We supply cleaning and test goods to telecom installers and data-centre crews, who must clean 2.5 mm fibre connectors before every mating.
They want a pen-like, throw-away dry cleaner that does the job with one push and one click.

1. It cleans the ferrule end of SC, FC and ST connectors (IEC 61754-4, -13, -2), both inside an adapter and on a loose plug. Adapter sleeves take a 2.499 mm ferrule. The ferrule's end lies 5 to 6.5 mm behind the face of the sleeve holder, on which a tool up to 5 mm across may seat.
2. One or two pushes leave an end face that passes IEC 61300-3-35. Every push brings unused cleaning medium.
3. Connector ferrules are sprung at 8 to 12 N. Press on them with 7 N at most.
4. At least 450 cleans. The user must notice when the tool is spent.
5. One-handed, with a push of 20 N at most.
6. It reaches ports between neighbouring plugs: no more than 8 mm across over the front 50 mm, through the whole push, with any cover off.
7. The part in the hand is at most 32 x 20 mm. Closed length is at most 220 mm and mass at most 40 g.
8. It survives a hard push of 100 N against the end of its travel, in an adapter or on a plug.
9. It lives in tool pouches and dusty cabinets. The working end needs covering, covers must not get lost, and covering it must not use up cleans.
10. 200,000 a year, at a factory cost of no more than US$2.50 each.

We have a moulding shop with its own toolroom, and assembly benches. Regular suppliers cover turned, stamped and die-cast metal, tube, springs, screws, rubber, textiles, film, printing and packaging.

## Design

**What one push has to do**

The tip must enter a sleeve made for a 2.499 mm ferrule, press on the ferrule, wipe it and bring up clean medium. The hand may push with 100 N but the ferrule may feel only 7 N, so the two forces need separate paths.

A polyester strand 0.3 mm thick suits the space. It runs out along one side of a 2.4 mm head, crosses its face and returns along the other side. The head stands 8 mm out of a rigid nozzle. With the ferrule 5 to 6.5 mm deep and the strand between them, the head retreats 1.8 to 3.3 mm of its 4 mm travel before the nozzle seats. From then on the hand's force goes through the nozzle, and the ferrule feels only the head spring. That gives 4.2 N at rest and 5.9 N at full travel (0.42 N/mm, compressed 10 to 14 mm). A sprung guard tube round the head would also work, but adds a tube and a spring to a US$2.50 tool.

**Fitting two reels into a hand grip**

The strand needs a supply reel and a take-up reel, each 16.2 mm across and 8.2 mm high over flanges and ratchet. Side by side they measure 32.4 mm, already over the 32 mm limit. Stacked, they take 16.4 mm, plus 1.2 mm of roof, 1.2 mm of floor and 2.4 mm of body walls: 21.2 mm against 20, before any drive. So they lie one behind the other, 17.7 mm apart. The body comes out at 29 x 18 mm, and the closed tool at 194 mm.

The nozzle sits 5.5 mm off the body's centre line. The drum that turns the tip is 9 mm across and the return spring 8 mm. A centred drum would leave 5.8 mm beside it inside the carriage, too little for the spring.

**A carriage that stands still while the body moves**

Nozzle, shaft and reels sit on a carriage. When the nozzle seats, the carriage stops, and body and frame travel on for 12 mm. That motion drives everything. The return spring holds 4.7 N at rest and 8.6 N at the end (0.32 N/mm, compressed 14.5 to 26.5 mm). It is then 12 mm long and would be solid at 7.2 mm, so the hard stops meet first.

**Turning the tip and turning it back**

A pin on the frame runs in a helical groove of the drum, with a lead of 24 mm, and turns the shaft 180° a push. Play in the groove and between shaft and head leaves an estimated 160 to 170° at the tip.

A full turn a push would need a lead of 12 mm. At the pin's mean radius of 3.9 mm that is a slope of 0.49. Dry acetal at a friction of 0.4 on 30° flanks uses 0.46 of it, and almost nothing is left for the bearings. The 24 mm lead gives 0.98. The shaft turns back on the return, since turning one way only would twist the strand by half a turn every push.

**Drawing fresh strand**

A rack on the frame turns a 20-tooth pinion of 7 mm pitch radius by 98° (12/7 rad). Crown teeth carry the take-up reel along. On the return a pawl holds the reel and the crowns slip against a 0.5 N spring. Play at both ends takes 8°, so the reel winds 90° a push. That is 5.9 mm on the empty reel (π x 7.5/4) and 10.8 mm on the full one.

The pressed head leaves up to 3.3 mm of slack on the used side, which is wound in first. At least 2.6 mm then crosses the 2.1 mm face under load.

Metering rollers could hold the feed at 6 mm and get 750 cleans from the same 4.5 m. We need 450, and the uneven feed gives about 530 without the extra pieces. The strand's ends are knotted into the reels, so a spent tool should block before it clicks.

**A click without a click part**

An arm cut free in the carriage's roof rides over a lozenge on the frame. It bends 1.2 mm, drops off at 11.4 mm of the 12 and strikes an anvil. It is 1.6 mm thick and loaded 16.3 mm from its root: 1.3 N and 1.1% strain in ABS. A separate metal snap spring would be one more piece to buy and place.

**Materials and moulds**

At 200,000 a year nearly everything is injection moulded, with functions gathered into few pieces.

- **Body:** ABS, one sleeve over a long core. Two half shells would put a seam along the grip and need joining. The core's 0.5° of draft takes the wall from 1.2 mm at the tail to about 1.9 mm near the nose.
- **Frame:** acetal, for sliding and for snaps. Rack, cam pin, stops, hooks and tail wall all stand on one plate and leave the mould together.
- **Carriage:** ABS, an open tray. Its bearings are open toward the frame, so the shaft group is laid in, not threaded.
- **Nozzle:** acetal, 6.5 mm across, over a stepped core pin. Turned in steel with the same walls, its 1.8 cm³ would weigh 14 g instead of 2.5 and take the tool to about 44 g. Thin steel tube is lighter, but the flange, step and snap ring would each cost an operation.
- **Shaft, head and reels:** acetal. The pinion is PA6, so that it does not run acetal on acetal against rack and reel.
- **Cap:** PP, since LDPE would bear only about 50 N of a hard push on a plug. PP is about six times as stiff, and a whole mouth would need some 18 N to snap on. Four slits 6 mm long therefore free its two snap pips on fingers, which also lets them strip off the core.
- **Lid:** LDPE, soft enough for its snap pips to strip off the core. Tether and lid strap are PP.

The yarn is bought ready-made. Suppliers coil the three springs and die-cut the two PET labels to our drawings.

**Covers that stay with the tool**

The cap snaps on the nozzle and also serves loose plugs: its 2.55 mm bore guides the ferrule onto the head, 5.2 mm inside the mouth. A lid closes that mouth. A tether ties the cap to the body and a strap ties the lid to the cap. Both covers should go on with about 3 N, below the return spring's 4.7 N, so covering winds no strand unless the hand presses on once they are home. As the nozzle enters the cap, each of the two fingers gives way by 0.1 mm. That takes about 1.2 N for the finger and 0.9 N for the tether's eye round it. With the pips' slope of 20° and a friction of 0.3, the push comes to 3.1 N.

**Putting it together**

1. Wind the supply reel. Join head, head spring and shaft, thread the strand through drum and spring and round the head, and slide the nozzle over.
2. Lay this group into the upturned carriage. Add the supply reel, then the clutch spring and the take-up reel.
3. Knot the strand into the take-up reel, wind out the slack and put on the pinion.
4. Press on the frame until four hooks snap, then put the return spring in through the frame's window.
5. Slide the mechanism into the body until two catches snap into their windows.
6. Add labels, tether, cap, strap and lid, and cycle the tool a few times.

**Check against the brief**

1. Connectors: the 2.4 mm head enters the sleeve, and the 4.3 mm nozzle end suits the holder. Loose plugs are to be tested with each type.
2. Fresh medium on every push: met, 5.9 mm at the least on a full push. Passing IEC 61300-3-35: to be tested. While the strand is drawn, its pull may leave only about 2.3 N on the ferrule.
3. Force on the ferrule: met in an adapter, 5.6 N of the 7 N allowed (4.2 + 3.3 x 0.42), since the head stays short of its full travel. On a loose plug it is to be tested: a ferrule that reaches too deep would use up the head's travel and feel the hand. That happens 8.9 mm inside the mouth (5.2 - 0.3 + 4), so each plug's ferrule must be checked against this depth, and the cap's spigot lengthened if one reaches further.
4. Cleans: met by calculation, about 530 against 450 (4.5 m at a mean of 8.5 mm). The spent signal is to be tested, since a strong hand may snap the strand instead of being stopped. The strand's breaking load must be set against the push; if it is too weak, the body needs a clear window beside the supply reel, behind the carriage's side wall, which isn't in the model yet.
5. Push: to be tested. We estimate 14 to 15 N, of which the spring is 8.6 N.
6. Reach: met, 6.5 mm across (8 allowed) and still 60.3 mm long at full push (50 needed). The loose tether must be kept aside.
7. Size and mass: met, 29 x 18 mm, 194 mm and 33 g, against 32 x 20 mm, 220 mm and 40 g.
8. Hard push: in an adapter, to be tested. The catches see 18 MPa on their faces (100 N on two of 3.4 x 0.8 mm) and the nozzle 15 MPa at its thinnest ring. On a plug, to be tested too: the end ring of the cap's mouth, 3.9 mm outside and 2.85 mm inside, has 5.6 mm². At 100 N it sees 18 MPa, and PP yields at about 30 MPa.
9. Covers: both are tied to the body. Whether the straps' eyes hold against a hard tug, the tether's on the slit end of the cap, and whether covering winds no strand, is to be tested. If it does wind some, the return spring must be stronger.
10. Cost: not costed. Mouldings, bought parts and assembly time have yet to be added up against US$2.50. Moulded-in snaps, click and pawls, no screws and the unmetered feed serve it.

Two more points stay open. With the head still pressed, drag on the return may exceed the spring, so the carriage may get home only as the tool is withdrawn. And a second push begun before the arm has passed back gives no click. A push that starts short of home also draws less strand. Before release, the drag on the return must be worked out, then either cut or overcome by a stronger return spring within the 20 N push. We must also ask the buyer whether crews may be told to withdraw the tool between pushes.

design.py (build123d, millimetres) builds the pieces and their assembly, and ends with product, the parts list, where each made piece names the folder of its shop programs. Its other words: bodies: what moves as one, the first standing still; joins: how the copies of a body hold; joints: a tree, each at 0 in the pose drawn; holds_by: the pair that keeps a setting, or hand, or load; flexible: thin and springy; stops: copies that meet at the end of a range; couples: gears, screws, belts and cables; followers: pushed along until they touch; springs: their two ends; cables: drawn only; order: each copy with the way it comes from, and how far; show: about six seconds of the product at work; comes_out: pulls right out; pushed: stays until it is moved on; slings: cloth or cord fast to two bodies; in_place: wound, tied or threaded where it sits; limbs: a latch, tab or flap that bends as part of its piece; yearly: how many are made in a year; spec: the ratings, loads, sizes and flows of such a product.

FILE: design.py
"""Push-action dry cleaner for 2.5 mm fibre connectors.

A push slides the carriage back on the frame. The frame's pin turns the tip, and its rack turns the take-up reel, which
draws the strand over the tip. On the way back a pawl holds the reel, and the crown teeth that drove it slip.
Y runs from the body's nose toward its tail; x and z count from the nozzle's axis.
"""
from math import acos, cos, degrees, pi, radians, sin, tan

from build123d import *


draft, core_draft = 0.6, 0.5
wall = 1.2
play = 0.1
clear = 0.3  # between pieces that only pass each other
stroke, shaft_turn = 12, 180  # mm and degrees a push; play leaves the tip about 160

# Body
body_length, body_left, body_right, half_height = 105.5, -20, 9, 9
bevel = 1.8
nose_length, nose_half, nose_bevel, nose_bore = 28, 3.9, 2.3, 6.7
nose_corner = (-18, 11)
tail_r = 12
tether_x, tether_hole = -7.2, 2.2
tail_wall, seam_y = bevel, 97  # the frame closes the body's open tail, with its seam on the chamfer's edge
pocket, pocket_y, pocket_depth = (3, 8), 37, 0.8  # in the right side, ahead of the label
nose_wall, room_y, room_bevel = 6, 20, 0.9
room_nose = [(nose_wall, -9.5, 4.2, 4.3), (12, -16.3, 5.6, 5.7)]  # y, left, right, half height
label_t, label_r = 0.1, 0.5
top_label, top_label_at = (8, 37.5), (0, 49.5)
side_label, side_label_at = (40, 9), (62, 0)

# Nozzle
nozzle_tip, nozzle_step = -72.3, -44
nozzle_d, neck_d, ring_d = 6.5, 4.9, 4.4
seat_d, throat_d = 4.3, 4  # before and behind the ring that holds cap or lid
swell_y, swell_d = 7, 7.4
tip_bore, spring_bore = 2.55, 3.8
flange_t, flange_w = 1.4, 9.4

# Frame and carriage at rest
left, right = -17, 6
floor_z, roof_z = -5.8, 5.7
front_y, back_y = 21.5, 78
flange_y = front_y + wall + play
shoulder_y = flange_y + flange_t + play
stop_h, stop_t = 1.8, 1.5
rail_y, rail_h = 38, 2
ledge_y, ledge_z, ledge_w = 36, 4.6, 0.8  # a step along each top edge of the carriage
hook_ys, hook_w, hook_barb, hook_z, hook_top = (51, 74), 8, 4, ledge_z + 1.5 * play, 6.1  # the frame's hooks snap over the ledges
catch_xs, catch_root, catch_y, catch_tip, catch_w, catch_slit = (-9.1, -1.9), 86, 98, 99, 6, 1.2
catch_depth, catch_barb, catch_window = 0.8, 3.4, 3.8  # each window is too small for a fingertip
spring_x, spring_y = -11.4, front_y + 1.5 * wall
spring_d, spring_wire, spring_coils, spring_free, spring_fitted = 8, 0.6, 10, 38.5, 24  # 4.7 N at rest, 8.6 N pushed
seat_y, seat_t, seat_right = spring_y + spring_fitted, 1.4, -6.4
tongue_w, tongue_h, tongue_length = 1.4, 6.4, 3
guide_d, used_guide, fresh_guide = 2.5, (-2.2, 52.5), (1.2, 73)  # they keep the fresh strand clear of the used
take_up_at, supply_at = (-6.6, 64.5), (-4, 82)
axle_d, axle_bore = 4, 2

# Click: a lozenge under the carriage's arm passes one on the frame, on its left going in and on its right coming back
click_x, click_t, click_z, nib_z = -7.6, 1.6, 4.9, 3.5
click_lift, click_land, click_ramp, click_flat = 1.2, 0.3, 2.3, 1.4
click_at, click_preload, click_overlap = 11.4, 0.2, 0.5  # the push at which the arm drops, and how it then lies on the anvil
lozenge_length = click_ramp + click_flat
nib_y = seat_y + lozenge_length - click_at
click_tip = nib_y + lozenge_length
anvil_y, anvil_length = click_tip + click_at - click_overlap, 1.5
anvil_lead, anvil_ramp = 0.6, 1  # a ramp leads the arm onto the anvil if the pen is pushed again before it is fully out

# Pawls: one locks the take-up reel, the other brakes the supply reel with about 1.8 N mm
pawl_z, pawl_r, pawl_t, pawl_length = 3.8, 8.3, 0.9, 11.5
brake_angle = 176
pawls = [(Location((*take_up_at, 0)), -1), (Location((*supply_at, 0), brake_angle), 1)]  # the reel's place, and its hand
pawl_windows = [(0, 3.7, 53, 65.5), (-15, -10.5, 71.1, 84.5)]  # from x to x, from y to y

# Rotary shaft
drum_d, drum_length, drum_bore = 9, 21.5, 3.4
drum_y = shoulder_y + wall + clear
hub_d, hub_length = 5, wall + clear  # its end takes the thrust, at a radius small enough for the cam to run back
thrust_d = 6.2  # the drum's front bears on this small face when the pen is pushed with no ferrule on the head
bearing_y = drum_y + drum_length + clear
rod_d, journal_d, journal_length = 3.9, 4.7, 6
cam_lead = stroke * 360 / shaft_turn
cam_floor_r, cam_floor_w, cam_flank, cam_overrun = 3.1, 3, 30, 25  # steep flanks, so that the cam runs back; the wide floor lets them leave the mould
pin_y = drum_y + (drum_length + stroke) / 2
pin_tip_r, pin_tip_d, pin_flank = 3.25, 2, 20
strand_slot, strand_web = 1.2, 1.6

# Cleaning head
head_d = 2.4  # enters the split sleeve of a 2.5 mm SC, FC or ST adapter (IEC 61754-4, -13, -2)
head_tip, head_travel = nozzle_tip - 8, 4
collar_d, collar_t, collar_y = 3.6, 1.2, nozzle_step + 0.8
lug_w, lug_length = 2, 1.5  # hooks into the shaft, so that the spring's preload loads no bearing
head_spring_d, head_spring_wire, head_spring_coils, head_spring_free, head_spring_fitted = 3.5, 0.4, 18, 26, 16  # 4.2 to 5.9 N
head_spring_y = collar_y + collar_t
shaft_y = head_spring_y + head_spring_fitted

# Strand, reels and drive
strand_d, full_d, used_d = 0.3, 13.4, 7.8  # 4.5 m at 60% fill: 530 pushes of 6 to 11 mm, which leave the take-up 13.7 across
reel_z, reel_d, reel_core_d, reel_flange, reel_width, reel_cheek, foot_d = -3.2, 15, 7.2, 0.8, 5.5, 0.6, 6.2
anchor_d, anchor_r = 1, 4.15  # the strand's ends are knotted behind this hole, so that a spent pen blocks before it clicks
drive_teeth = 20  # on pinion, crowns and ratchets alike, so that they stay in step
wound = 5 * 360 / drive_teeth  # degrees of the take-up reel a push
ratchet_d, ratchet_depth, ratchet_land, ratchet_t = 16.2, 0.5, 0.7, 1.3
ratchet_z = reel_flange + reel_width + reel_cheek
reel_h = ratchet_z + ratchet_t
crown_r, crown_w, crown_h, crown_ramp, crown_land, crown_idle = 4.8, 1.2, 0.5, 0.75, 0.2, 4  # idle: degrees before the crowns meet
clutch_d, clutch_wire, clutch_coils, clutch_free, clutch_fitted = 5, 0.35, 3, 4.5, 3.3  # holds the crowns together with 0.5 N
clutch_z = roof_z - clutch_fitted
module, pressure_angle, backlash = 0.7, radians(20), 0.1
pinion_z = floor_z + play
pinion_w, pinion_web, pinion_hub_d = reel_z - crown_h - pinion_z, 1.2, 6
pitch_r = module * drive_teeth / 2

# Guide cap, lid and straps
cap_d, cap_rear, cap_front = 7, -58.5, -73.7
lid_d, lid_flare_d, lid_end, lid_wall = 6.3, 7.6, -88.5, 1
spigot_end, cap_waist = -85.5, -78
ferrule_bore = 2.55  # takes a plug's 2.5 mm ferrule (IEC 61754)
mouth_d, cap_grip, lid_grip, pip_arc = 4.6, 4.1, 4.2, 40  # across two pips in each mouth: on with 3 N, off with 10 (cap) and 5 (lid)
slit_w, slit_length, slit_angle = 0.6, 6, 33  # slits on both sides of the cap's pips, in degrees from their middle, free them on fingers
groove_d, lid_groove_d, lip_h, lip_w = 5.7, 6, 0.3, 0.8  # the straps are mouldings of their own, with eyes in grooves
eye_t, eye_w = 0.7, 1.2
lip_d, eye_x, groove_w = groove_d + 2 * lip_h, -(lid_groove_d + eye_t) / 2, eye_w + play
tether_eye_y = cap_rear - lip_w - groove_w / 2
cap_eye_y = cap_front + lip_w + groove_w / 2
lid_eye_y = lid_end + lip_w + groove_w / 2
cord_d, bend_r = 1, 2.5
stem_d, stem_length, wing_t = 1.7, 4, 0.8
tether_bends = [(tether_x, -1.5, 0), (-22, -5.5, -0.5), (-7, -15.5, -3.5), (3.5, -22.5, -3.5), (-27.5, -20, -3.5), (-2, -39.5, -3.5), (-26.5, -42.5, -3), (-9, -57, 0)]
nub_d, nubs = 1.4, (0.09, 0.44, 0.74, 0.88)  # ejector pads, by their share of the tether's length
strap_loop = [(-12.5, 1.5), (-17.5, -0.5), (-19, -5.5), (-16.5, -10.5), (-11, -13.5)]  # from the eye on the cap


def block(x0, x1, y0, y1, z0, z1, taper=draft, mode=Mode.ADD):
    """A drafted wall or rib, rooted at z0."""
    with BuildSketch(Plane.XY.offset(z0)) as plan:
        with Locations((x0, y0)):
            Rectangle(x1 - x0, y1 - y0, align=Align.MIN)
    return extrude(plan.sketch, z1 - z0, taper=taper, mode=mode)


def post(centre, d, z0, z1, taper=draft, mode=Mode.ADD):
    """A drafted round post or cored hole, rooted at z0."""
    with BuildSketch(Plane.XY.offset(z0)) as plan:
        with Locations(centre):
            Circle(d / 2)
    return extrude(plan.sketch, z1 - z0, taper=taper, mode=mode)


def turned(profile, origin=0, mode=Mode.ADD, arc=360):
    """A body of revolution about Y, from (diameter, y) corners; y = origin becomes 0."""
    with BuildSketch() as half:
        Polygon(*[(d / 2, y - origin) for d, y in profile], align=None)
    return revolve(half.sketch, Axis.Y, arc, mode=mode)


def widened(d, length, angle=core_draft):
    return d + 2 * length * tan(radians(angle))


def nose_section(y):
    """How far the nose has narrowed from each side, and its chamfer there."""
    share = (1 - y / nose_length) ** 2
    return (half_height - nose_half) * share, bevel + (nose_bevel - bevel) * share


def outer_form():
    """The outside of body and tail wall together."""
    slope, flat = tan(radians(draft)), Vector(nose_corner) - (-nose_half, 0)
    with BuildPart() as form:
        with BuildSketch() as plan:
            with Locations((body_left, 0)):
                Rectangle(body_right - body_left, body_length, align=Align.MIN)
            fillet(plan.vertices().group_by(Axis.Y)[-1], tail_r)
        extrude(amount=half_height, taper=draft)
        chamfer(form.edges().group_by(Axis.Z)[-1], bevel)
        split(bisect_by=Plane.XZ.offset(-nose_length), keep=Keep.BOTTOM)

        for y in [nose_length * k / 4 for k in range(5)]:  # rounded nose
            fall, edge = nose_section(y)
            x0, x1, top = body_left + fall, body_right - fall, half_height - fall
            with BuildSketch(Plane.XZ.offset(-y)) as section:
                Polygon((x0, 0), (x1, 0), (x1 - top * slope, top), (x0 + top * slope, top), align=None)
                chamfer(section.vertices().group_by(Axis.Y)[-1], edge)
        loft()

        for share in (-0.2, 0.3, 0.8, 1.3):  # slanting flat on the left, with its chamfer
            corner = Vector(-nose_half, 0) + flat * share
            fall, edge = nose_section(corner.Y)
            shoulder = half_height - fall - edge
            with BuildSketch(Plane(corner, flat.rotate(Axis.Z, 90), flat)):
                Polygon((0, 0), (-shoulder * slope, shoulder), (-3, shoulder + 5), (12, shoulder + 5), (12, 0), align=None)
        loft(mode=Mode.SUBTRACT)
        mirror(about=Plane.XY)
    return form.part


def room_half(y):
    return half_height - wall - (body_length - y) * tan(radians(core_draft))


def room(gap=0):
    """The hollow of the body, as its long core leaves it."""
    straight = [(y, body_left + half_height - room_half(y), body_right - half_height + room_half(y), room_half(y)) for y in (room_y, body_length + tail_r)]
    with BuildPart() as hollow:
        for y, x0, x1, half in room_nose + straight:
            with BuildSketch(Plane.XZ.offset(-y)) as section:
                with Locations(((x0 + x1) / 2, 0)):
                    Rectangle(x1 - x0 - 2 * gap, 2 * (half - gap))
                chamfer(section.vertices(), room_bevel)
        loft(ruled=True)
    return hollow.part


def sleeve_plan():
    """What the body covers, seen from above; the frame's tail wall closes the rest."""
    with BuildSketch() as plan:
        with Locations(((body_left + body_right) / 2, body_length - tail_wall)):
            RectangleRounded(body_right - body_left - 2 * tail_wall, body_length, tail_r - tail_wall, align=(Align.CENTER, Align.MAX))
        with Locations((0, seam_y)):
            Rectangle(body_length, 2 * body_length, align=(Align.CENTER, Align.MAX))
    return plan.sketch


def make_body():
    with BuildPart() as body:
        add(outer_form())
        extrude(Pos(Z=-2 * half_height) * sleeve_plan(), 4 * half_height, mode=Mode.INTERSECT)
        add(room(), mode=Mode.SUBTRACT)
        with BuildSketch(Plane.XZ):
            Circle(nose_bore / 2)
            with Locations((tether_x, 0)):
                Circle(tether_hole / 2)
        extrude(amount=-nose_wall, mode=Mode.SUBTRACT)
        with BuildSketch(Plane.YZ.offset(body_right)):
            with Locations((pocket_y, 0)):
                Rectangle(*pocket)
        extrude(amount=-pocket_depth, mode=Mode.SUBTRACT)
        half, edge = catch_window / 2, catch_y + 2 * play
        for x in catch_xs:  # windows for the frame's catches
            block(x - half, x + half, edge - catch_window, edge, floor_z, -2 * half_height, 0, Mode.SUBTRACT)
    return body.part


def make_label(size):
    """Adhesive film, without its print."""
    with BuildPart() as label:
        with BuildSketch():
            RectangleRounded(*size, label_r)
        extrude(amount=label_t)
    return label.part


def tongue(y0, y1, z0, z1, taper=draft, mode=Mode.ADD):
    """A post that stands in an end of the return spring."""
    return block(spring_x - tongue_w / 2, spring_x + tongue_w / 2, y0, y1, z0, z1, taper, mode)


def tongue_window(mode=Mode.SUBTRACT):
    """The opening above the carriage's tongue, through which the mould reaches it."""
    return tongue(spring_y, spring_y + tongue_length, tongue_h / 2, half_height, -draft, mode)


def across(x0, x1):
    """A span of x on the right side of frame or carriage, and its twin on the left."""
    return [(x0, x1), (left + right - x1, left + right - x0)]


def hook_windows(mode=Mode.SUBTRACT):
    """The openings under the hooks' barbs, through which the mould reaches them."""
    return [block(*xs, y - hook_barb / 2, y + hook_barb / 2, hook_z, -half_height, -draft, mode) for xs in across(right - 1, right + play) for y in hook_ys]


def lozenge(y, z0, z1):
    """Either half of the click: a ramp and a sheer drop each way."""
    x, end = click_x - click_lift, y + lozenge_length
    with BuildSketch(Plane.XY.offset(z0)) as plan:
        Polygon((click_x, y), (click_x, y + click_flat), (x + click_land, end), (x, end), (x, y + click_ramp), (click_x - click_land, y), align=None)
    extrude(plan.sketch, z1 - z0)


def make_frame():
    """Fixed in the body: it carries rack, cam pin, spring seat and hooks, and closes the tail."""
    under, in_rail, seat_top, rail_end = floor_z - wall, left + 1.5 * wall, tongue_h / 2, back_y + stroke - 2
    with BuildPart() as frame:
        block(left - wall, right + wall, front_y - stop_t, seam_y, floor_z, under, 0)
        block(left, right, front_y - stop_t, front_y, floor_z, floor_z + stop_h)  # front stop
        for xs, y in zip(across(right - 2 * wall, right - wall), (rail_y, seat_y)):  # rails inside the carriage's walls
            block(*xs, y, rail_end, floor_z, floor_z + rail_h)
        for xs in across(right - wall, right + wall):  # rear stops, which also centre the frame in the body
            for z in (half_height, -half_height):
                block(*xs, back_y + stroke, seam_y + 1, floor_z, z)
        add(room(play / 2), mode=Mode.INTERSECT)

        with BuildPart():  # tail wall, and the plate up to it
            add(outer_form())
            for depth in (2 * half_height, -half_height):
                extrude(Pos(Z=floor_z) * sleeve_plan(), depth, taper=-draft, mode=Mode.SUBTRACT)
        with BuildPart():
            add(outer_form())
            block(body_left, body_right, seam_y, body_length, floor_z, under, 0, Mode.INTERSECT)

        # Hooks
        for y in hook_ys:
            for xs in across(right, right + wall):
                block(*xs, y - hook_w / 2, y + hook_w / 2, floor_z, hook_top)
            with BuildSketch(Plane.XZ.offset(-y)):
                tip, back = right - ledge_w + play, right + wall / 2
                Polygon((tip, hook_z), (back, hook_z), (back, hook_top), (right + 2 * play, hook_top), (tip, hook_z + clear), align=None)
                mirror(about=Plane.YZ.offset((left + right) / 2))
            extrude(amount=hook_barb / 2, both=True)
        hook_windows()

        # Rack; the tops of its teeth are bevelled to find the pinion
        pitch, depth = pi * module, 2.25 * module
        root_x = take_up_at[0] - pitch_r - 1.25 * module
        root, tip = [(pitch - backlash) / 4 - h * module * tan(pressure_angle) for h in (-1.25, 1)]
        teeth_y = [take_up_at[1] + (k + 0.5) * pitch for k in range(-2, round(stroke / pitch) + 2)]
        block(in_rail, root_x, teeth_y[0] - pitch / 2, teeth_y[-1] + pitch / 2, floor_z, floor_z + rail_h, 0)
        with BuildSketch(Plane.XY.offset(floor_z + rail_h - clear)) as teeth:
            with Locations([(root_x, y) for y in teeth_y]):
                Polygon((0, -root), (depth, -tip), (depth, tip), (0, root), align=None)
        extrude(amount=clear - rail_h)
        extrude(teeth.sketch, clear, taper=30)

        # Spring seat, and the window through which the spring goes in last
        block(in_rail, seat_right, seat_y, seat_y + seat_t, floor_z, seat_top)
        tongue(seat_y - tongue_length, seat_y + seat_t / 2, -tongue_h / 2, seat_top)
        block(spring_x - spring_d / 2 - play, spring_x + spring_d / 2 + play, spring_y, seat_y, floor_z, under, 0, Mode.SUBTRACT)

        # The seat's rib carries the click's lozenge, and the anvil that the arm strikes
        block(click_x - click_lift - 2 * play, seat_right, seat_y, anvil_y + anvil_length + 2 * play, floor_z, seat_top)
        lozenge(seat_y, seat_top - wall, click_z - 2 * play)
        face, heel, start, end = click_x - click_preload, seat_right - 2 * play, anvil_y - anvil_ramp, anvil_y + anvil_length
        with BuildSketch(Plane.XY.offset(seat_top)):
            Polygon((face + anvil_lead, start), (heel, start), (heel, end), (face, end), (face, anvil_y), align=None)
        extrude(amount=roof_z - 2 * play - seat_top)

        post((0, pin_y), widened(pin_tip_d, -floor_z - pin_tip_r, pin_flank), floor_z, -pin_tip_r, pin_flank)  # cam pin

        # Catches: struts that the hand's push drives further into their windows, each with a pad that shuts its window against dust
        with BuildSketch(Plane.XY.offset(floor_z)):
            with Locations([(x, catch_root) for x in catch_xs]):
                Rectangle(catch_w + 2 * catch_slit, catch_tip - catch_root + catch_slit, align=(Align.CENTER, Align.MIN))
                Rectangle(catch_w, catch_tip - catch_root, align=(Align.CENTER, Align.MIN), mode=Mode.SUBTRACT)
        extrude(amount=-wall, mode=Mode.SUBTRACT)
        pad_y, barb_z = catch_y - catch_window - 2 * play, -room_half(catch_y) - catch_depth
        pad_z = play / 2 - room_half(pad_y)
        pad = [(catch_root, under), (pad_y, pad_z), (catch_tip, pad_z), (catch_tip, under)]
        barb = [(catch_y - catch_barb, pad_z), (catch_y - catch_depth, barb_z), (catch_y, barb_z), (catch_y, pad_z)]
        for x in catch_xs:
            for outline, width in ((pad, catch_w), (barb, catch_barb)):
                with BuildSketch(Plane.YZ.offset(x)):
                    Polygon(*outline, align=None)
                extrude(amount=width / 2, both=True)
    return frame.part


def open_bearing(d, y0):
    """A seat in a cross wall, open toward the frame."""
    mouth = widened(d, half_height, draft)
    with BuildSketch(Plane.XZ.offset(-y0)) as seat:
        Circle(d / 2)
        Polygon((-d / 2, 0), (-mouth / 2, -half_height), (mouth / 2, -half_height), (d / 2, 0), align=None)
    extrude(seat.sketch, -wall, mode=Mode.SUBTRACT)


def make_carriage():
    """Slides on the frame: it carries nozzle, shaft and reels."""
    over, foot, above_rail = roof_z + wall, floor_z + play / 2, floor_z + rail_h + clear
    with BuildPart() as carriage:
        with BuildSketch(Plane.XY.offset(roof_z)):
            with Locations((left, front_y)):
                Rectangle(right - left, back_y - front_y, align=Align.MIN)
            SlotCenterPoint((supply_at[0], back_y), supply_at, 2 * axle_d)
        extrude(amount=wall)
        for xs in across(right - wall, right):
            block(*xs, front_y, back_y, roof_z, foot)

        # Seats of the nozzle's flange, the shaft and the return spring
        block(left, right, front_y, front_y + wall, roof_z, foot)
        block(left, wall - right, front_y, spring_y, roof_z, foot)
        block(-right, wall - right, front_y, bearing_y + 2 * wall, roof_z, foot)
        block(-right, right, shoulder_y, shoulder_y + wall, roof_z, foot)
        block(-right, right, bearing_y, bearing_y + 2 * wall, roof_z, above_rail)
        open_bearing(swell_d + play, front_y)
        open_bearing(journal_d + 2 * clear, shoulder_y)
        open_bearing(hub_d + 2 * play, bearing_y)
        open_bearing(drum_bore, bearing_y + wall)
        tongue(spring_y - wall / 2, spring_y + tongue_length, tongue_h / 2, -tongue_h / 2)
        tongue_window()

        # Ledges for the frame's hooks
        for xs in across(right - wall - ledge_w, right - wall / 2):
            block(*xs, ledge_y - wall, back_y, roof_z, ledge_z - wall, 0)
        for xs in across(right - ledge_w, right):
            block(*xs, ledge_y, back_y, ledge_z, over, 0, Mode.SUBTRACT)

        for centre in (used_guide, fresh_guide):
            post(centre, guide_d, roof_z, foot)
        for centre in (take_up_at, supply_at):
            post(centre, axle_d, roof_z, pinion_z)
            post(centre, axle_bore, over, floor_z, mode=Mode.SUBTRACT)

        # Two pawls and the click arm, freed from the roof
        click_window = (click_x - click_t - 2 * click_lift, -right, spring_y, click_tip + wall)
        for window in (*pawl_windows, click_window):
            block(*window, roof_z, over, 0, Mode.SUBTRACT)
        nose_r, back_r, root = ratchet_d / 2 - ratchet_depth + play / 2, pawl_r + pawl_t, pawl_length + wall
        outline = [(nose_r, play / 2), (back_r, play / 2), (back_r, root), (pawl_r, root), (pawl_r, wall)]
        with BuildSketch(Plane.XY.offset(pawl_z)):
            for place, hand in pawls:
                with Locations(place):
                    Polygon(*[(r, hand * y) for r, y in outline][::hand], align=None)
        extrude(amount=over - pawl_z)
        block(click_x - click_t, click_x, spring_y - wall / 2, click_tip, click_z, over, 0)
        lozenge(nib_y, click_z, nib_z)
    return carriage.part


def seat(tip, mouth):
    """The corners of a seat for the cap or the lid, with a ring and a throat behind it."""
    return [(seat_d - 0.4, tip), (seat_d, tip + 0.4), (seat_d, mouth - 3), (ring_d, mouth - 1.8), (ring_d, mouth - 1.4), (throat_d, mouth - 1.15), (throat_d, mouth - 0.3), (ring_d, mouth)]


def socket(mouth, floor):
    """The corners of the bore that takes a seat."""
    return [(mouth_d, mouth), (mouth_d, mouth - 1.8), (seat_d + play / 2, floor)]

def pips(mouth, grip, origin):
    """Two pips that pass a seat's ring by bending the lid's mouth oval or the cap's fingers out, and lie unstrained in its throat."""
    outline = [(mouth_d, mouth), (grip, mouth - 0.7), (grip, mouth - 1.1), (mouth_d, mouth - 1.4), (mouth_d + clear, mouth - 0.7)]
    for side in (1, -1):
        turned([(side * d, y) for d, y in outline], origin, arc=pip_arc)

def make_nozzle():
    """Origin at the tip. The foot of its flange rides on the frame."""
    end = flange_y + flange_t
    with BuildPart() as nozzle:
        block(-flange_w / 2, flange_w / 2, flange_y - nozzle_tip, end - nozzle_tip, floor_z + play, roof_z - play, 0)
        turned([(0, nozzle_tip), *seat(nozzle_tip, cap_rear), (neck_d, nozzle_step - 2), (nozzle_d, nozzle_step - 0.8),
                (nozzle_d, swell_y), (swell_d, swell_y + 1), (swell_d, end), (0, end)], nozzle_tip)
        turned([(0, nozzle_tip), (tip_bore, nozzle_tip), (widened(tip_bore, nozzle_step - nozzle_tip), nozzle_step), (spring_bore, nozzle_step),
                (widened(spring_bore, end - nozzle_step), end), (0, end)], nozzle_tip, Mode.SUBTRACT)
    return nozzle.part


def make_shaft():
    """Origin at the front end. The helical groove in its hollow drum takes the frame's pin."""
    drum, half = drum_y - shaft_y, strand_slot / 2
    hub, end = drum + drum_length, drum + drum_length + hub_length
    with BuildPart() as shaft:
        turned([(0, 0), (rod_d, 0), (rod_d, drum - journal_length - 1), (journal_d, drum - journal_length), (journal_d, drum), (thrust_d, drum), (drum_d, drum + clear),
                (drum_d, hub), (hub_d, hub), (hub_d, end), (drum_bore, end), (widened(drum_bore, drum - end), drum), (0, drum)])
        for side in (1, -1):  # the strand runs out in one groove and back in the other
            block(-half, half, 0, drum, side * strand_web / 2, side * drum_d / 2, 0, Mode.SUBTRACT)
        block(-half, half, 0, lug_length, -rod_d, rod_d, 0, Mode.SUBTRACT)  # T-slot for the head's lug
        block(-lug_w / 2 - play, lug_w / 2 + play, lug_length, 2 * lug_length + head_travel + clear, -rod_d, rod_d, 0, Mode.SUBTRACT)

        start = Plane((0, pin_y - shaft_y + cam_lead * cam_overrun / 360, 0), (0, 0, -1), (0, -1, 0)).rotated((0, cam_overrun, 0))
        depth = drum_d / 2 + clear - cam_floor_r
        mouth = widened(cam_floor_w, depth, cam_flank)
        with BuildLine():
            add(start * Helix(cam_lead, cam_lead * (shaft_turn + 2 * cam_overrun) / 360, drum_d / 2, mode=Mode.PRIVATE))
        with BuildSketch(Plane(start.origin, start.x_dir, -start.y_dir)):
            with Locations((cam_floor_r, 0)):
                Polygon((0, -cam_floor_w / 2), (depth, -mouth / 2), (depth, mouth / 2), (0, cam_floor_w / 2), align=None)
        sweep(is_frenet=True, mode=Mode.SUBTRACT)
    return shaft.part


def make_head():
    """Origin at the pressing face, which the strand crosses."""
    collar, stem, lug = collar_y - head_tip, shaft_y - head_travel - head_tip, shaft_y + lug_length - head_tip
    with BuildPart() as head:
        turned([(0, 0), (head_d - 0.3, 0), (head_d, 0.3), (head_d, collar), (collar_d, collar), (collar_d, collar + collar_t), (head_d, collar + collar_t), (head_d, stem), (0, stem)])
        with BuildSketch(Plane.XZ):  # grooves that centre the strand
            with PolarLocations(strand_web / 2, 2, 90):
                Polygon((0, -strand_d / 2), (2, -1), (2, 1), (0, strand_d / 2), align=None)
        extrude(amount=-stem, mode=Mode.SUBTRACT)
        fillet(head.edges().filter_by(Axis.X).group_by(Axis.Y)[0], 0.2)
        block((play - strand_slot) / 2, (strand_slot - play) / 2, stem, lug, -strand_web / 2, strand_web / 2, 0)  # neck and lug take the shaft's torque
        block(-lug_w / 2, lug_w / 2, lug, lug + lug_length, -strand_web / 2, strand_web / 2, 0)
    return head.part


def make_tube(d, bore, length):
    """A coil spring as fitted, or the strand wound on a reel."""
    with BuildPart() as tube:
        with BuildSketch():
            Circle(d / 2)
            Circle(bore / 2, mode=Mode.SUBTRACT)
        extrude(amount=length)
    return tube.part


def crown(plane):
    """A ring of saw teeth that stand on the plane. Two such rings lock one way, and ride over each other the other way."""
    with BuildSketch(Plane.YZ.offset(crown_r)) as side:
        Polygon((0, 0), (0, crown_h), (-crown_land, crown_h), (-crown_land - crown_ramp, 0), align=None)
    tooth = extrude(side.sketch, crown_w, mode=Mode.PRIVATE)
    with Locations(plane), PolarLocations(0, drive_teeth):
        add(tooth)


def make_reel(take_up):
    """Origin under the lower flange. A ratchet lies above the upper flange; the take-up reel has a crown and a spring seat, the supply reel a foot."""
    upper, hand = reel_flange + reel_width, -1 if take_up else 1
    tip_r, root_r = ratchet_d / 2, ratchet_d / 2 - ratchet_depth
    tooth = [(tip_r, -2 * play), (tip_r, 0), (root_r, 0), (root_r, ratchet_land)]
    with BuildPart() as reel:
        with BuildSketch(Plane.XY.offset(ratchet_z)):
            Polygon(*[Vector(r, hand * y).rotate(Axis.Z, hand * 360 * k / drive_teeth) for k in range(drive_teeth) for r, y in tooth][::hand], align=None)
        extrude(amount=ratchet_t)
        with BuildSketch(Plane.XZ):
            Polygon((0, 0), (tip_r, 0), (tip_r, reel_flange), (reel_core_d / 2, reel_flange + play), (reel_core_d / 2, upper - play),
                    (reel_d / 2, upper), (reel_d / 2, ratchet_z), (0, ratchet_z), align=None)
        revolve()
        post((0, 0), reel_d - 2 * wall, upper + reel_flange, reel_h, 0, Mode.SUBTRACT)
        post((0, 0), reel_core_d, upper, reel_h if take_up else roof_z - play - reel_z, 0)  # hub
        if take_up:
            crown(Plane.XY.rotated((180, 0, 0)).rotated((0, 0, crown_idle)))
            post((0, 0), clutch_d + 4 * play, clutch_z - reel_z, reel_h, 0, Mode.SUBTRACT)
        else:
            post((0, 0), foot_d, 0, pinion_z - reel_z)
        post((0, 0), axle_d + 2 * play, roof_z - reel_z, floor_z, mode=Mode.SUBTRACT)
        anchor_hole()
    return reel.part


def anchor_hole(mode=Mode.SUBTRACT):
    return post((0, anchor_r), anchor_d, 0, reel_flange + play, 0, mode)


def make_pinion():
    """Involute teeth, a crown on the rim, and a hollow for the strand's knot."""
    base_r, root_r, tip_r = pitch_r * cos(pressure_angle), pitch_r - 1.25 * module, pitch_r + module

    def flank(r, side):
        angle = acos(min(base_r / r, 1))
        half = (pi * module - backlash) / (4 * pitch_r) + tan(pressure_angle) - pressure_angle - tan(angle) + angle
        return r * cos(half), side * r * sin(half)

    with BuildSketch() as tooth:
        with BuildLine():
            for side in (1, -1):
                Polyline((0, 0), flank(root_r, side), flank(base_r, side))
                ThreePointArc(*[flank(r, side) for r in (base_r, pitch_r, tip_r)])
            Line(flank(tip_r, 1), flank(tip_r, -1))
        make_face()
    with BuildPart() as pinion:
        with BuildSketch():
            Circle(root_r)
            with PolarLocations(0, drive_teeth):
                add(tooth.sketch)
        extrude(amount=pinion_w)
        post((0, 0), 2 * (crown_r - play), pinion_web, pinion_w, 0, Mode.SUBTRACT)
        post((0, 0), pinion_hub_d, 0, pinion_w + crown_h, 0)
        crown(Plane.XY.offset(pinion_w))
        Hole((widened(axle_d, pinion_z + pinion_w - roof_z, draft) + play) / 2)  # fits the thin end of the drafted axle
    return pinion.part


def groove(y, d, front_d, rear_d):
    """The corners of a groove for a strap's eye."""
    return [(front_d, y - groove_w / 2), (d, y - groove_w / 2), (d, y + groove_w / 2), (rear_d, y + groove_w / 2)]


def make_cap():
    """Origin at the spigot's end, where a loose plug's ferrule enters."""
    with BuildPart() as cap:
        turned([(ferrule_bore + 0.3, spigot_end), *seat(spigot_end, cap_front), (groove_d, cap_front), *groove(cap_eye_y, groove_d, lip_d, cap_d),
                *groove(tether_eye_y, groove_d, cap_d, lip_d), (groove_d + 2 * play, cap_rear), *socket(cap_rear, nozzle_tip),
                (widened(ferrule_bore, nozzle_tip - cap_waist), nozzle_tip), (ferrule_bore, cap_waist), (ferrule_bore, spigot_end + 0.3)], spigot_end)
        pips(cap_rear, cap_grip, spigot_end)
        with BuildSketch(Plane.XZ.offset(spigot_end - cap_rear)):
            for side in (1, -1):
                Rectangle(2 * cap_d, slit_w, side * slit_angle - pip_arc / 2)
        extrude(amount=slit_length, mode=Mode.SUBTRACT)
    return cap.part


def make_lid():
    """Origin at the closed, flared end."""
    with BuildPart() as lid:
        turned([(0, lid_end), (lid_flare_d - 0.5, lid_end), (lid_flare_d, lid_end + 0.25), *groove(lid_eye_y, lid_groove_d, lid_flare_d, lid_groove_d + 2 * lip_h),
                (lid_d, lid_eye_y + 3), (lid_d, cap_front), *socket(cap_front, lid_end + lid_wall), (0, lid_end + lid_wall)], lid_end)
        pips(cap_front, lid_grip, lid_end)
    return lid.part


def eye(y, d):
    bore, rim = d + play, d + play + 2 * eye_t
    turned([(bore, y - eye_w / 2), (rim, y - eye_w / 2), (rim, y + eye_w / 2), (bore, y + eye_w / 2)])


def cord(path):
    with BuildSketch(Plane(path @ 0, (0, 0, 1), path % 0)) as section:
        Circle(cord_d / 2)
    sweep(section.sketch, path)


def tether_path():
    return FilletPolyline((tether_x, nose_wall - stem_length, 0), *tether_bends, (eye_x, tether_eye_y, 0), radius=bend_r)


def make_tether():
    path = tether_path()
    with BuildPart() as barb:  # its wings fold in the nose's hole and open behind the wall
        turned([(0, -stem_length), (stem_d, -stem_length), (stem_d, -clear), (0, -clear)])
        with BuildSketch():
            Polygon((0, -clear), (0.35, -clear), (0.35, 4), (1.05, 0), (1.65, 0), (0.9, 4.4), (0.4, 5.6), (0, 5.6), align=None)
            mirror(about=Plane.YZ)
        extrude(amount=wing_t / 2, both=True)
    with BuildPart() as tether:
        cord(path)
        eye(tether_eye_y, groove_d)
        with Locations([path @ share for share in nubs]):
            Sphere(nub_d / 2)
        with Locations((tether_x, nose_wall, 0)):
            add(barb.part)
    return tether.part


def make_strap():
    """Origin in the eye that sits on the cap."""
    with BuildPart() as strap:
        cord(Edge.make_spline([(x, y, 0) for x, y in [(eye_x, 0), *strap_loop, (eye_x, lid_eye_y - cap_eye_y)]]))
        eye(0, groove_d)
        eye(lid_eye_y - cap_eye_y, lid_groove_d)
    return strap.part


def at(x=0, y=0, z=0):
    """A place in the product, counted from the nozzle's axis at the nose."""
    return (x, y, z + half_height)


along_y = (-90, 0, 0)
winding_z, winding_w = reel_z + reel_flange + play, reel_width - 2 * play

if __name__ == "__main__":
    assembly = Compound(children=[
        Location(at()) * make_body(),  # Body-1
        Location(at(*top_label_at, half_height)) * make_label(top_label),  # Top label-1
        Plane(at(body_right, *side_label_at), (0, 1, 0), (1, 0, 0)).location * make_label(side_label),  # Side label-1
        Location(at()) * make_frame(),  # Frame-1
        Location(at()) * make_carriage(),  # Carriage-1
        Location(at(y=nozzle_tip)) * make_nozzle(),  # Nozzle-1
        Location(at(y=shaft_y)) * make_shaft(),  # Rotary shaft-1
        Location(at(y=head_tip)) * make_head(),  # Cleaning head-1
        Location(at(y=head_spring_y), along_y) * make_tube(head_spring_d, head_spring_d - 2 * head_spring_wire, head_spring_fitted),  # Head spring-1
        Location(at(spring_x, spring_y), along_y) * make_tube(spring_d, spring_d - 2 * spring_wire, spring_fitted),  # Return spring-1
        Location(at(*supply_at, reel_z), brake_angle) * make_reel(take_up=False),  # Supply reel-1
        Location(at(*take_up_at, reel_z)) * make_reel(take_up=True),  # Take-up reel-1
        Location(at(*take_up_at, pinion_z)) * make_pinion(),  # Pinion-1
        Location(at(*take_up_at, clutch_z)) * make_tube(clutch_d, clutch_d - 2 * clutch_wire, clutch_fitted),  # Clutch spring-1
        Location(at(*supply_at, winding_z)) * make_tube(full_d, reel_core_d, winding_w),  # Fresh strand-1
        Location(at(*take_up_at, winding_z)) * make_tube(used_d, reel_core_d, winding_w),  # Used strand-1
        Location(at(y=spigot_end)) * make_cap(),  # Guide cap-1
        Location(at(y=lid_end)) * make_lid(),  # Lid-1
        Location(at()) * make_tether(),  # Tether-1
        Location(at(y=cap_eye_y)) * make_strap(),  # Lid strap-1
    ])


def limb(name, of, xs, ys, zs, root, axis, angles):
    """An arm of a moulding that bends about its root."""
    return {"name": name, "of": of, "box": list(zip(xs, ys, zs)), "at": at(*root), "axis": axis, "range": angles}


front, rear, up, down, rightward = [0, -1, 0], [0, 1, 0], [0, 0, 1], [0, 0, -1], [1, 0, 0]
pawl_roots = [(place * Pos(pawl_r + pawl_t / 2, hand * pawl_length, roof_z)).position for place, hand in pawls]


def passing(body, centre, d, side, *headings):
    """Where the strand runs round a post or reel that lies on its left (side 1) or right (-1)."""
    ways = [Vector(1, 0).rotate(Axis.Z, heading) for heading in headings]
    return [[body, at(*(Vector(centre) + way.rotate(Axis.Z, -90 * side) * (d + strand_d) / 2)), list(way)] for way in ways]


# The strand: supply reel, guide, upper grooves, pressing face, lower grooves, guide, take-up reel
strand_z = (strand_web + strand_d) / 2
strand_run = [("shaft", drum_y), ("shaft", shaft_y), ("head", head_spring_y), ("head", head_tip + strand_d)]
strand_path = [
    *passing("carriage", supply_at, full_d, -1, -92),
    *passing("carriage", fresh_guide, guide_d, -1, -93),
    ["carriage", at(2 * strand_d, bearing_y, strand_z), front],
    *[[body, at(0, y, strand_z), front] for body, y in strand_run],
    ["head", at(0, head_tip - strand_d / 2), down],
    *[[body, at(0, y, -strand_z), rear] for body, y in reversed(strand_run)],
    *passing("carriage", used_guide, guide_d, 1, 95),
    *passing("carriage", take_up_at, used_d, 1, 98),
]

acetal, white, milky = "acetal (POM)", "#f4f4f4 plastic", "frosted clear plastic"
product = {
    "name": "One-click fibre connector cleaner",
    "yearly": 200000,
    "pieces": {
        "Body": {"folder": "body", "material": "ABS", "finish": white},
        "Top label": {"folder": "top_label", "material": "PET", "finish": white},
        "Side label": {"folder": "side_label", "material": "PET", "finish": white},
        "Frame": {"folder": "frame", "material": acetal, "finish": white},
        "Carriage": {"folder": "carriage", "material": "ABS", "finish": "light grey plastic"},
        "Nozzle": {"folder": "nozzle", "material": acetal, "finish": "#dd9c3c plastic"},
        "Rotary shaft": {"folder": "shaft", "material": acetal, "finish": white},
        "Cleaning head": {"folder": "head", "material": acetal, "finish": white},
        "Head spring": {"folder": "head_spring", "material": "stainless steel 304", "finish": "stainless steel"},
        "Return spring": {"folder": "return_spring", "material": "spring steel", "finish": "steel"},
        "Supply reel": {"folder": "supply_reel", "material": acetal, "finish": white},
        "Take-up reel": {"folder": "take_up_reel", "material": acetal, "finish": white},
        "Pinion": {"folder": "pinion", "material": "PA6", "finish": "#e8e0c8 plastic"},
        "Clutch spring": {"folder": "clutch_spring", "material": "stainless steel 304", "finish": "stainless steel"},
        # One strand of PET yarn: its two windings stand here and its run under cables
        "Fresh strand": {"bought": "polyester cleaning yarn 0.3 mm, 4.5 m", "material": "fabric", "finish": "white fabric", "grams": 0.3},
        "Used strand": {"bought": "polyester cleaning yarn 0.3 mm, first turns", "material": "fabric", "finish": "white fabric", "grams": 0.03},
        "Guide cap": {"folder": "cap", "material": "PP", "finish": milky, "flexible": True},
        "Lid": {"folder": "lid", "material": "LDPE", "finish": milky, "flexible": True},
        "Tether": {"folder": "tether", "material": "PP", "finish": milky, "flexible": True},
        "Lid strap": {"folder": "lid_strap", "material": "PP", "finish": milky, "flexible": True},
    },
    "bodies": {
        "body": ["Body-1", "Top label-1", "Side label-1", "Frame-1", "Tether-1", "Return spring-1"],
        "carriage": ["Carriage-1", "Nozzle-1", "Clutch spring-1"],
        "shaft": ["Rotary shaft-1", "Head spring-1"],
        "head": ["Cleaning head-1"],
        "pinion": ["Pinion-1"],
        "take-up reel": ["Take-up reel-1", "Used strand-1"],
        "supply reel": ["Supply reel-1", "Fresh strand-1"],
        "cap": ["Guide cap-1", "Lid strap-1"],
        "lid": ["Lid-1"],
    },
    "joins": [
        ["Frame-1", "Body-1", "snap"], ["Tether-1", "Body-1", "snap"], ["Lid strap-1", "Guide cap-1", "snap"],
        ["Top label-1", "Body-1", "glue"], ["Side label-1", "Body-1", "glue"],  # self-adhesive
        ["Fresh strand-1", "Supply reel-1", "linked"], ["Used strand-1", "Take-up reel-1", "linked"],
    ],
    "joints": [
        {"name": "push", "type": "slide", "on": "body", "moves": "carriage", "at": at(y=bearing_y), "axis": rear, "range": [0, stroke]},
        {"name": "twist", "type": "hinge", "on": "carriage", "moves": "shaft", "at": at(y=bearing_y), "axis": rear},
        {"name": "press", "type": "slide", "on": "shaft", "moves": "head", "at": at(y=shaft_y), "axis": rear, "range": [0, head_travel]},
        {"name": "pinion", "type": "hinge", "on": "carriage", "moves": "pinion", "at": at(*take_up_at, pinion_z), "axis": up},
        {"name": "wind", "type": "turn-slide", "on": "pinion", "moves": "take-up reel", "at": at(*take_up_at), "axis": up, "range": [0, roof_z - reel_z - reel_h]},
        {"name": "unwind", "type": "hinge", "on": "carriage", "moves": "supply reel", "at": at(*supply_at), "axis": down},
        {"name": "cap", "type": "slide", "on": "carriage", "moves": "cap", "at": at(y=nozzle_tip), "axis": front, "range": [0, 30], "comes_out": True, "holds_by": ["Guide cap-1", "Nozzle-1"]},
        {"name": "lid", "type": "slide", "on": "cap", "moves": "lid", "at": at(y=cap_front), "axis": front, "range": [0, 15], "comes_out": True, "holds_by": ["Lid-1", "Guide cap-1"]},
    ],
    "stops": [
        {"joint": "push", "at": 0, "between": ["Carriage-1", "Frame-1"]},
        {"joint": "push", "at": stroke, "between": ["Carriage-1", "Frame-1"]},
        {"joint": "press", "at": 0, "between": ["Cleaning head-1", "Rotary shaft-1"]},
        {"joint": "press", "at": head_travel, "between": ["Cleaning head-1", "Rotary shaft-1"]},
    ],
    "couples": [
        {"follows": "pinion", "drive": "push", "ratio": degrees(1 / pitch_r), "between": ["Pinion-1", "Frame-1"]},
        {"follows": "twist", "drive": "push", "ratio": 360 / cam_lead, "between": ["Rotary shaft-1", "Frame-1"]},
    ],
    "limbs": [
        limb("click", "Carriage-1", (click_x - click_t - play, click_x + play), (spring_y + play, click_tip + play), (nib_z - play, half_height),
             (click_x - click_t / 2, spring_y, roof_z), up, [-4.5, 5.5]),
        *[limb(name, "Carriage-1", (x0 + play, x1 - play), (y0 + play, y1 - play), (pawl_z - play, half_height), root, [0, 0, hand], [0, 3])
          for name, (x0, x1, y0, y1), root, (_, hand) in zip(("pawl", "brake"), pawl_windows, pawl_roots, pawls)],
        *[limb(f"{side} catch", "Frame-1", (x - catch_w / 2 - play, x + catch_w / 2 + play), (catch_root + play, catch_tip + play), (-half_height, floor_z + play),
               (x, catch_root, floor_z - wall / 2), rightward, [0, 4.5]) for side, x in zip(("left", "right"), catch_xs)],
        # The hooks bend 4 degrees as they snap on; the body's walls then leave them about 1, too little to let go
        *[limb(f"{end} {side} hook", "Frame-1", xs, (y - hook_w / 2 - play, y + hook_w / 2 + play), (floor_z + play, hook_top + play), (sum(xs) / 2, y, floor_z), axis, [0, 4])
          for end, y in zip(("front", "rear"), hook_ys) for side, xs, axis in zip(("right", "left"), across(right - ledge_w, right + wall + play), (rear, front))],
    ],
    "followers": [
        {"joint": "click", "between": ["click", "Frame-1"], "pushed": True},
        {"joint": "pawl", "between": ["pawl", "Take-up reel-1"], "toward": -1},
        {"joint": "brake", "between": ["brake", "Supply reel-1"], "toward": -1},
        {"joint": "wind.slide", "between": ["Take-up reel-1", "Pinion-1"], "toward": -1},
    ],
    "slings": [["Tether-1", "body", "cap"], ["Lid strap-1", "cap", "lid"]],  # at their far ends, eyes are snapped into grooves of cap and lid
    "springs": [
        {"copy": "Return spring-1", "from": ["carriage", at(spring_x, spring_y)], "to": ["body", at(spring_x, seat_y)]},
        {"copy": "Head spring-1", "from": ["head", at(y=head_spring_y)], "to": ["shaft", at(y=shaft_y)]},
        {"copy": "Clutch spring-1", "from": ["take-up reel", at(*take_up_at, clutch_z)], "to": ["carriage", at(*take_up_at, roof_z)]},
    ],
    "cables": [{"d": strand_d, "finish": "white fabric", "through": strand_path}],

    "order": [
        {"group": "probe", "steps": [
            {"put": ["Cleaning head-1"]},
            {"put": ["Head spring-1"], "from": rear, "travel": 25},
            {"put": ["Rotary shaft-1"], "from": down, "travel": 10},
            {"put": ["Nozzle-1"], "from": front, "travel": 110}]},  # over the strand, which is first threaded through the drum
        {"group": "supply", "steps": [
            {"put": ["Supply reel-1"]},
            {"put": ["Fresh strand-1"], "in_place": "wound"}]},
        {"group": "mechanism", "steps": [
            {"put": ["Carriage-1"]},
            {"put": ["@probe"], "from": down, "travel": 15},
            {"put": ["@supply"], "from": down, "travel": 15},
            {"put": ["Clutch spring-1"], "from": down, "travel": 15},
            {"put": ["Take-up reel-1"], "from": down, "travel": 15},
            {"put": ["Used strand-1"], "in_place": "wound"},
            {"put": ["Pinion-1"], "from": down, "travel": 5},
            {"put": ["Frame-1"], "from": down, "travel": 20},
            {"put": ["Return spring-1"], "from": down, "travel": 15}]},
        {"put": ["Body-1"]},
        {"put": ["@mechanism"], "from": rear, "travel": 190},
        {"put": ["Top label-1"], "from": up, "travel": 5},
        {"put": ["Side label-1"], "from": rightward, "travel": 5},
        {"put": ["Tether-1"], "from": front, "travel": 40},
        {"put": ["Guide cap-1"], "from": front, "travel": 30},
        {"put": ["Lid strap-1"], "from": front, "travel": 25},
        {"put": ["Lid-1"], "from": front, "travel": 20},
    ],

    "show": [
        {"move": {"lid": 15}, "seconds": 0.6},
        {"move": {"lid": 0}, "seconds": 0.6},
        {"move": {"cap": 30}, "seconds": 0.8},
        {"move": {"press": 1.5}, "seconds": 0.3},
        {"move": {"push": click_at + play, "wind.turn": -crown_idle, "unwind": 54}, "seconds": 1.1},  # the pinion carries the take-up reel
        {"move": {"push": stroke, "click": degrees(click_preload / (click_tip - spring_y))}, "seconds": 0.1},  # the arm strikes the anvil
        {"move": {"push": 0, "wind.turn": wound}, "seconds": 1.2},  # the pawl holds it and the crowns slip
        {"move": {"press": 0, "click": 0}, "seconds": 0.3},
        {"move": {"cap": 0}, "seconds": 0.8},
    ],
    "spec": {
        "size": [None, body_length - lid_end, 2 * half_height],
        "grams": 33,
        "mates": [["Cleaning head-1", "split sleeve of a 2.5 mm SC, FC or ST adapter"], ["Guide cap-1", "2.5 mm ferrule of an SC, FC or ST plug"]],
        "work": [{"drive": "push", "by": "hand", "out": "twist", "travel": shaft_turn, "newtons": 2}],
        "loads": [{"joint": "push", "newtons": 100}],  # a hand's full force; a stroke takes about 14 N
    },
}
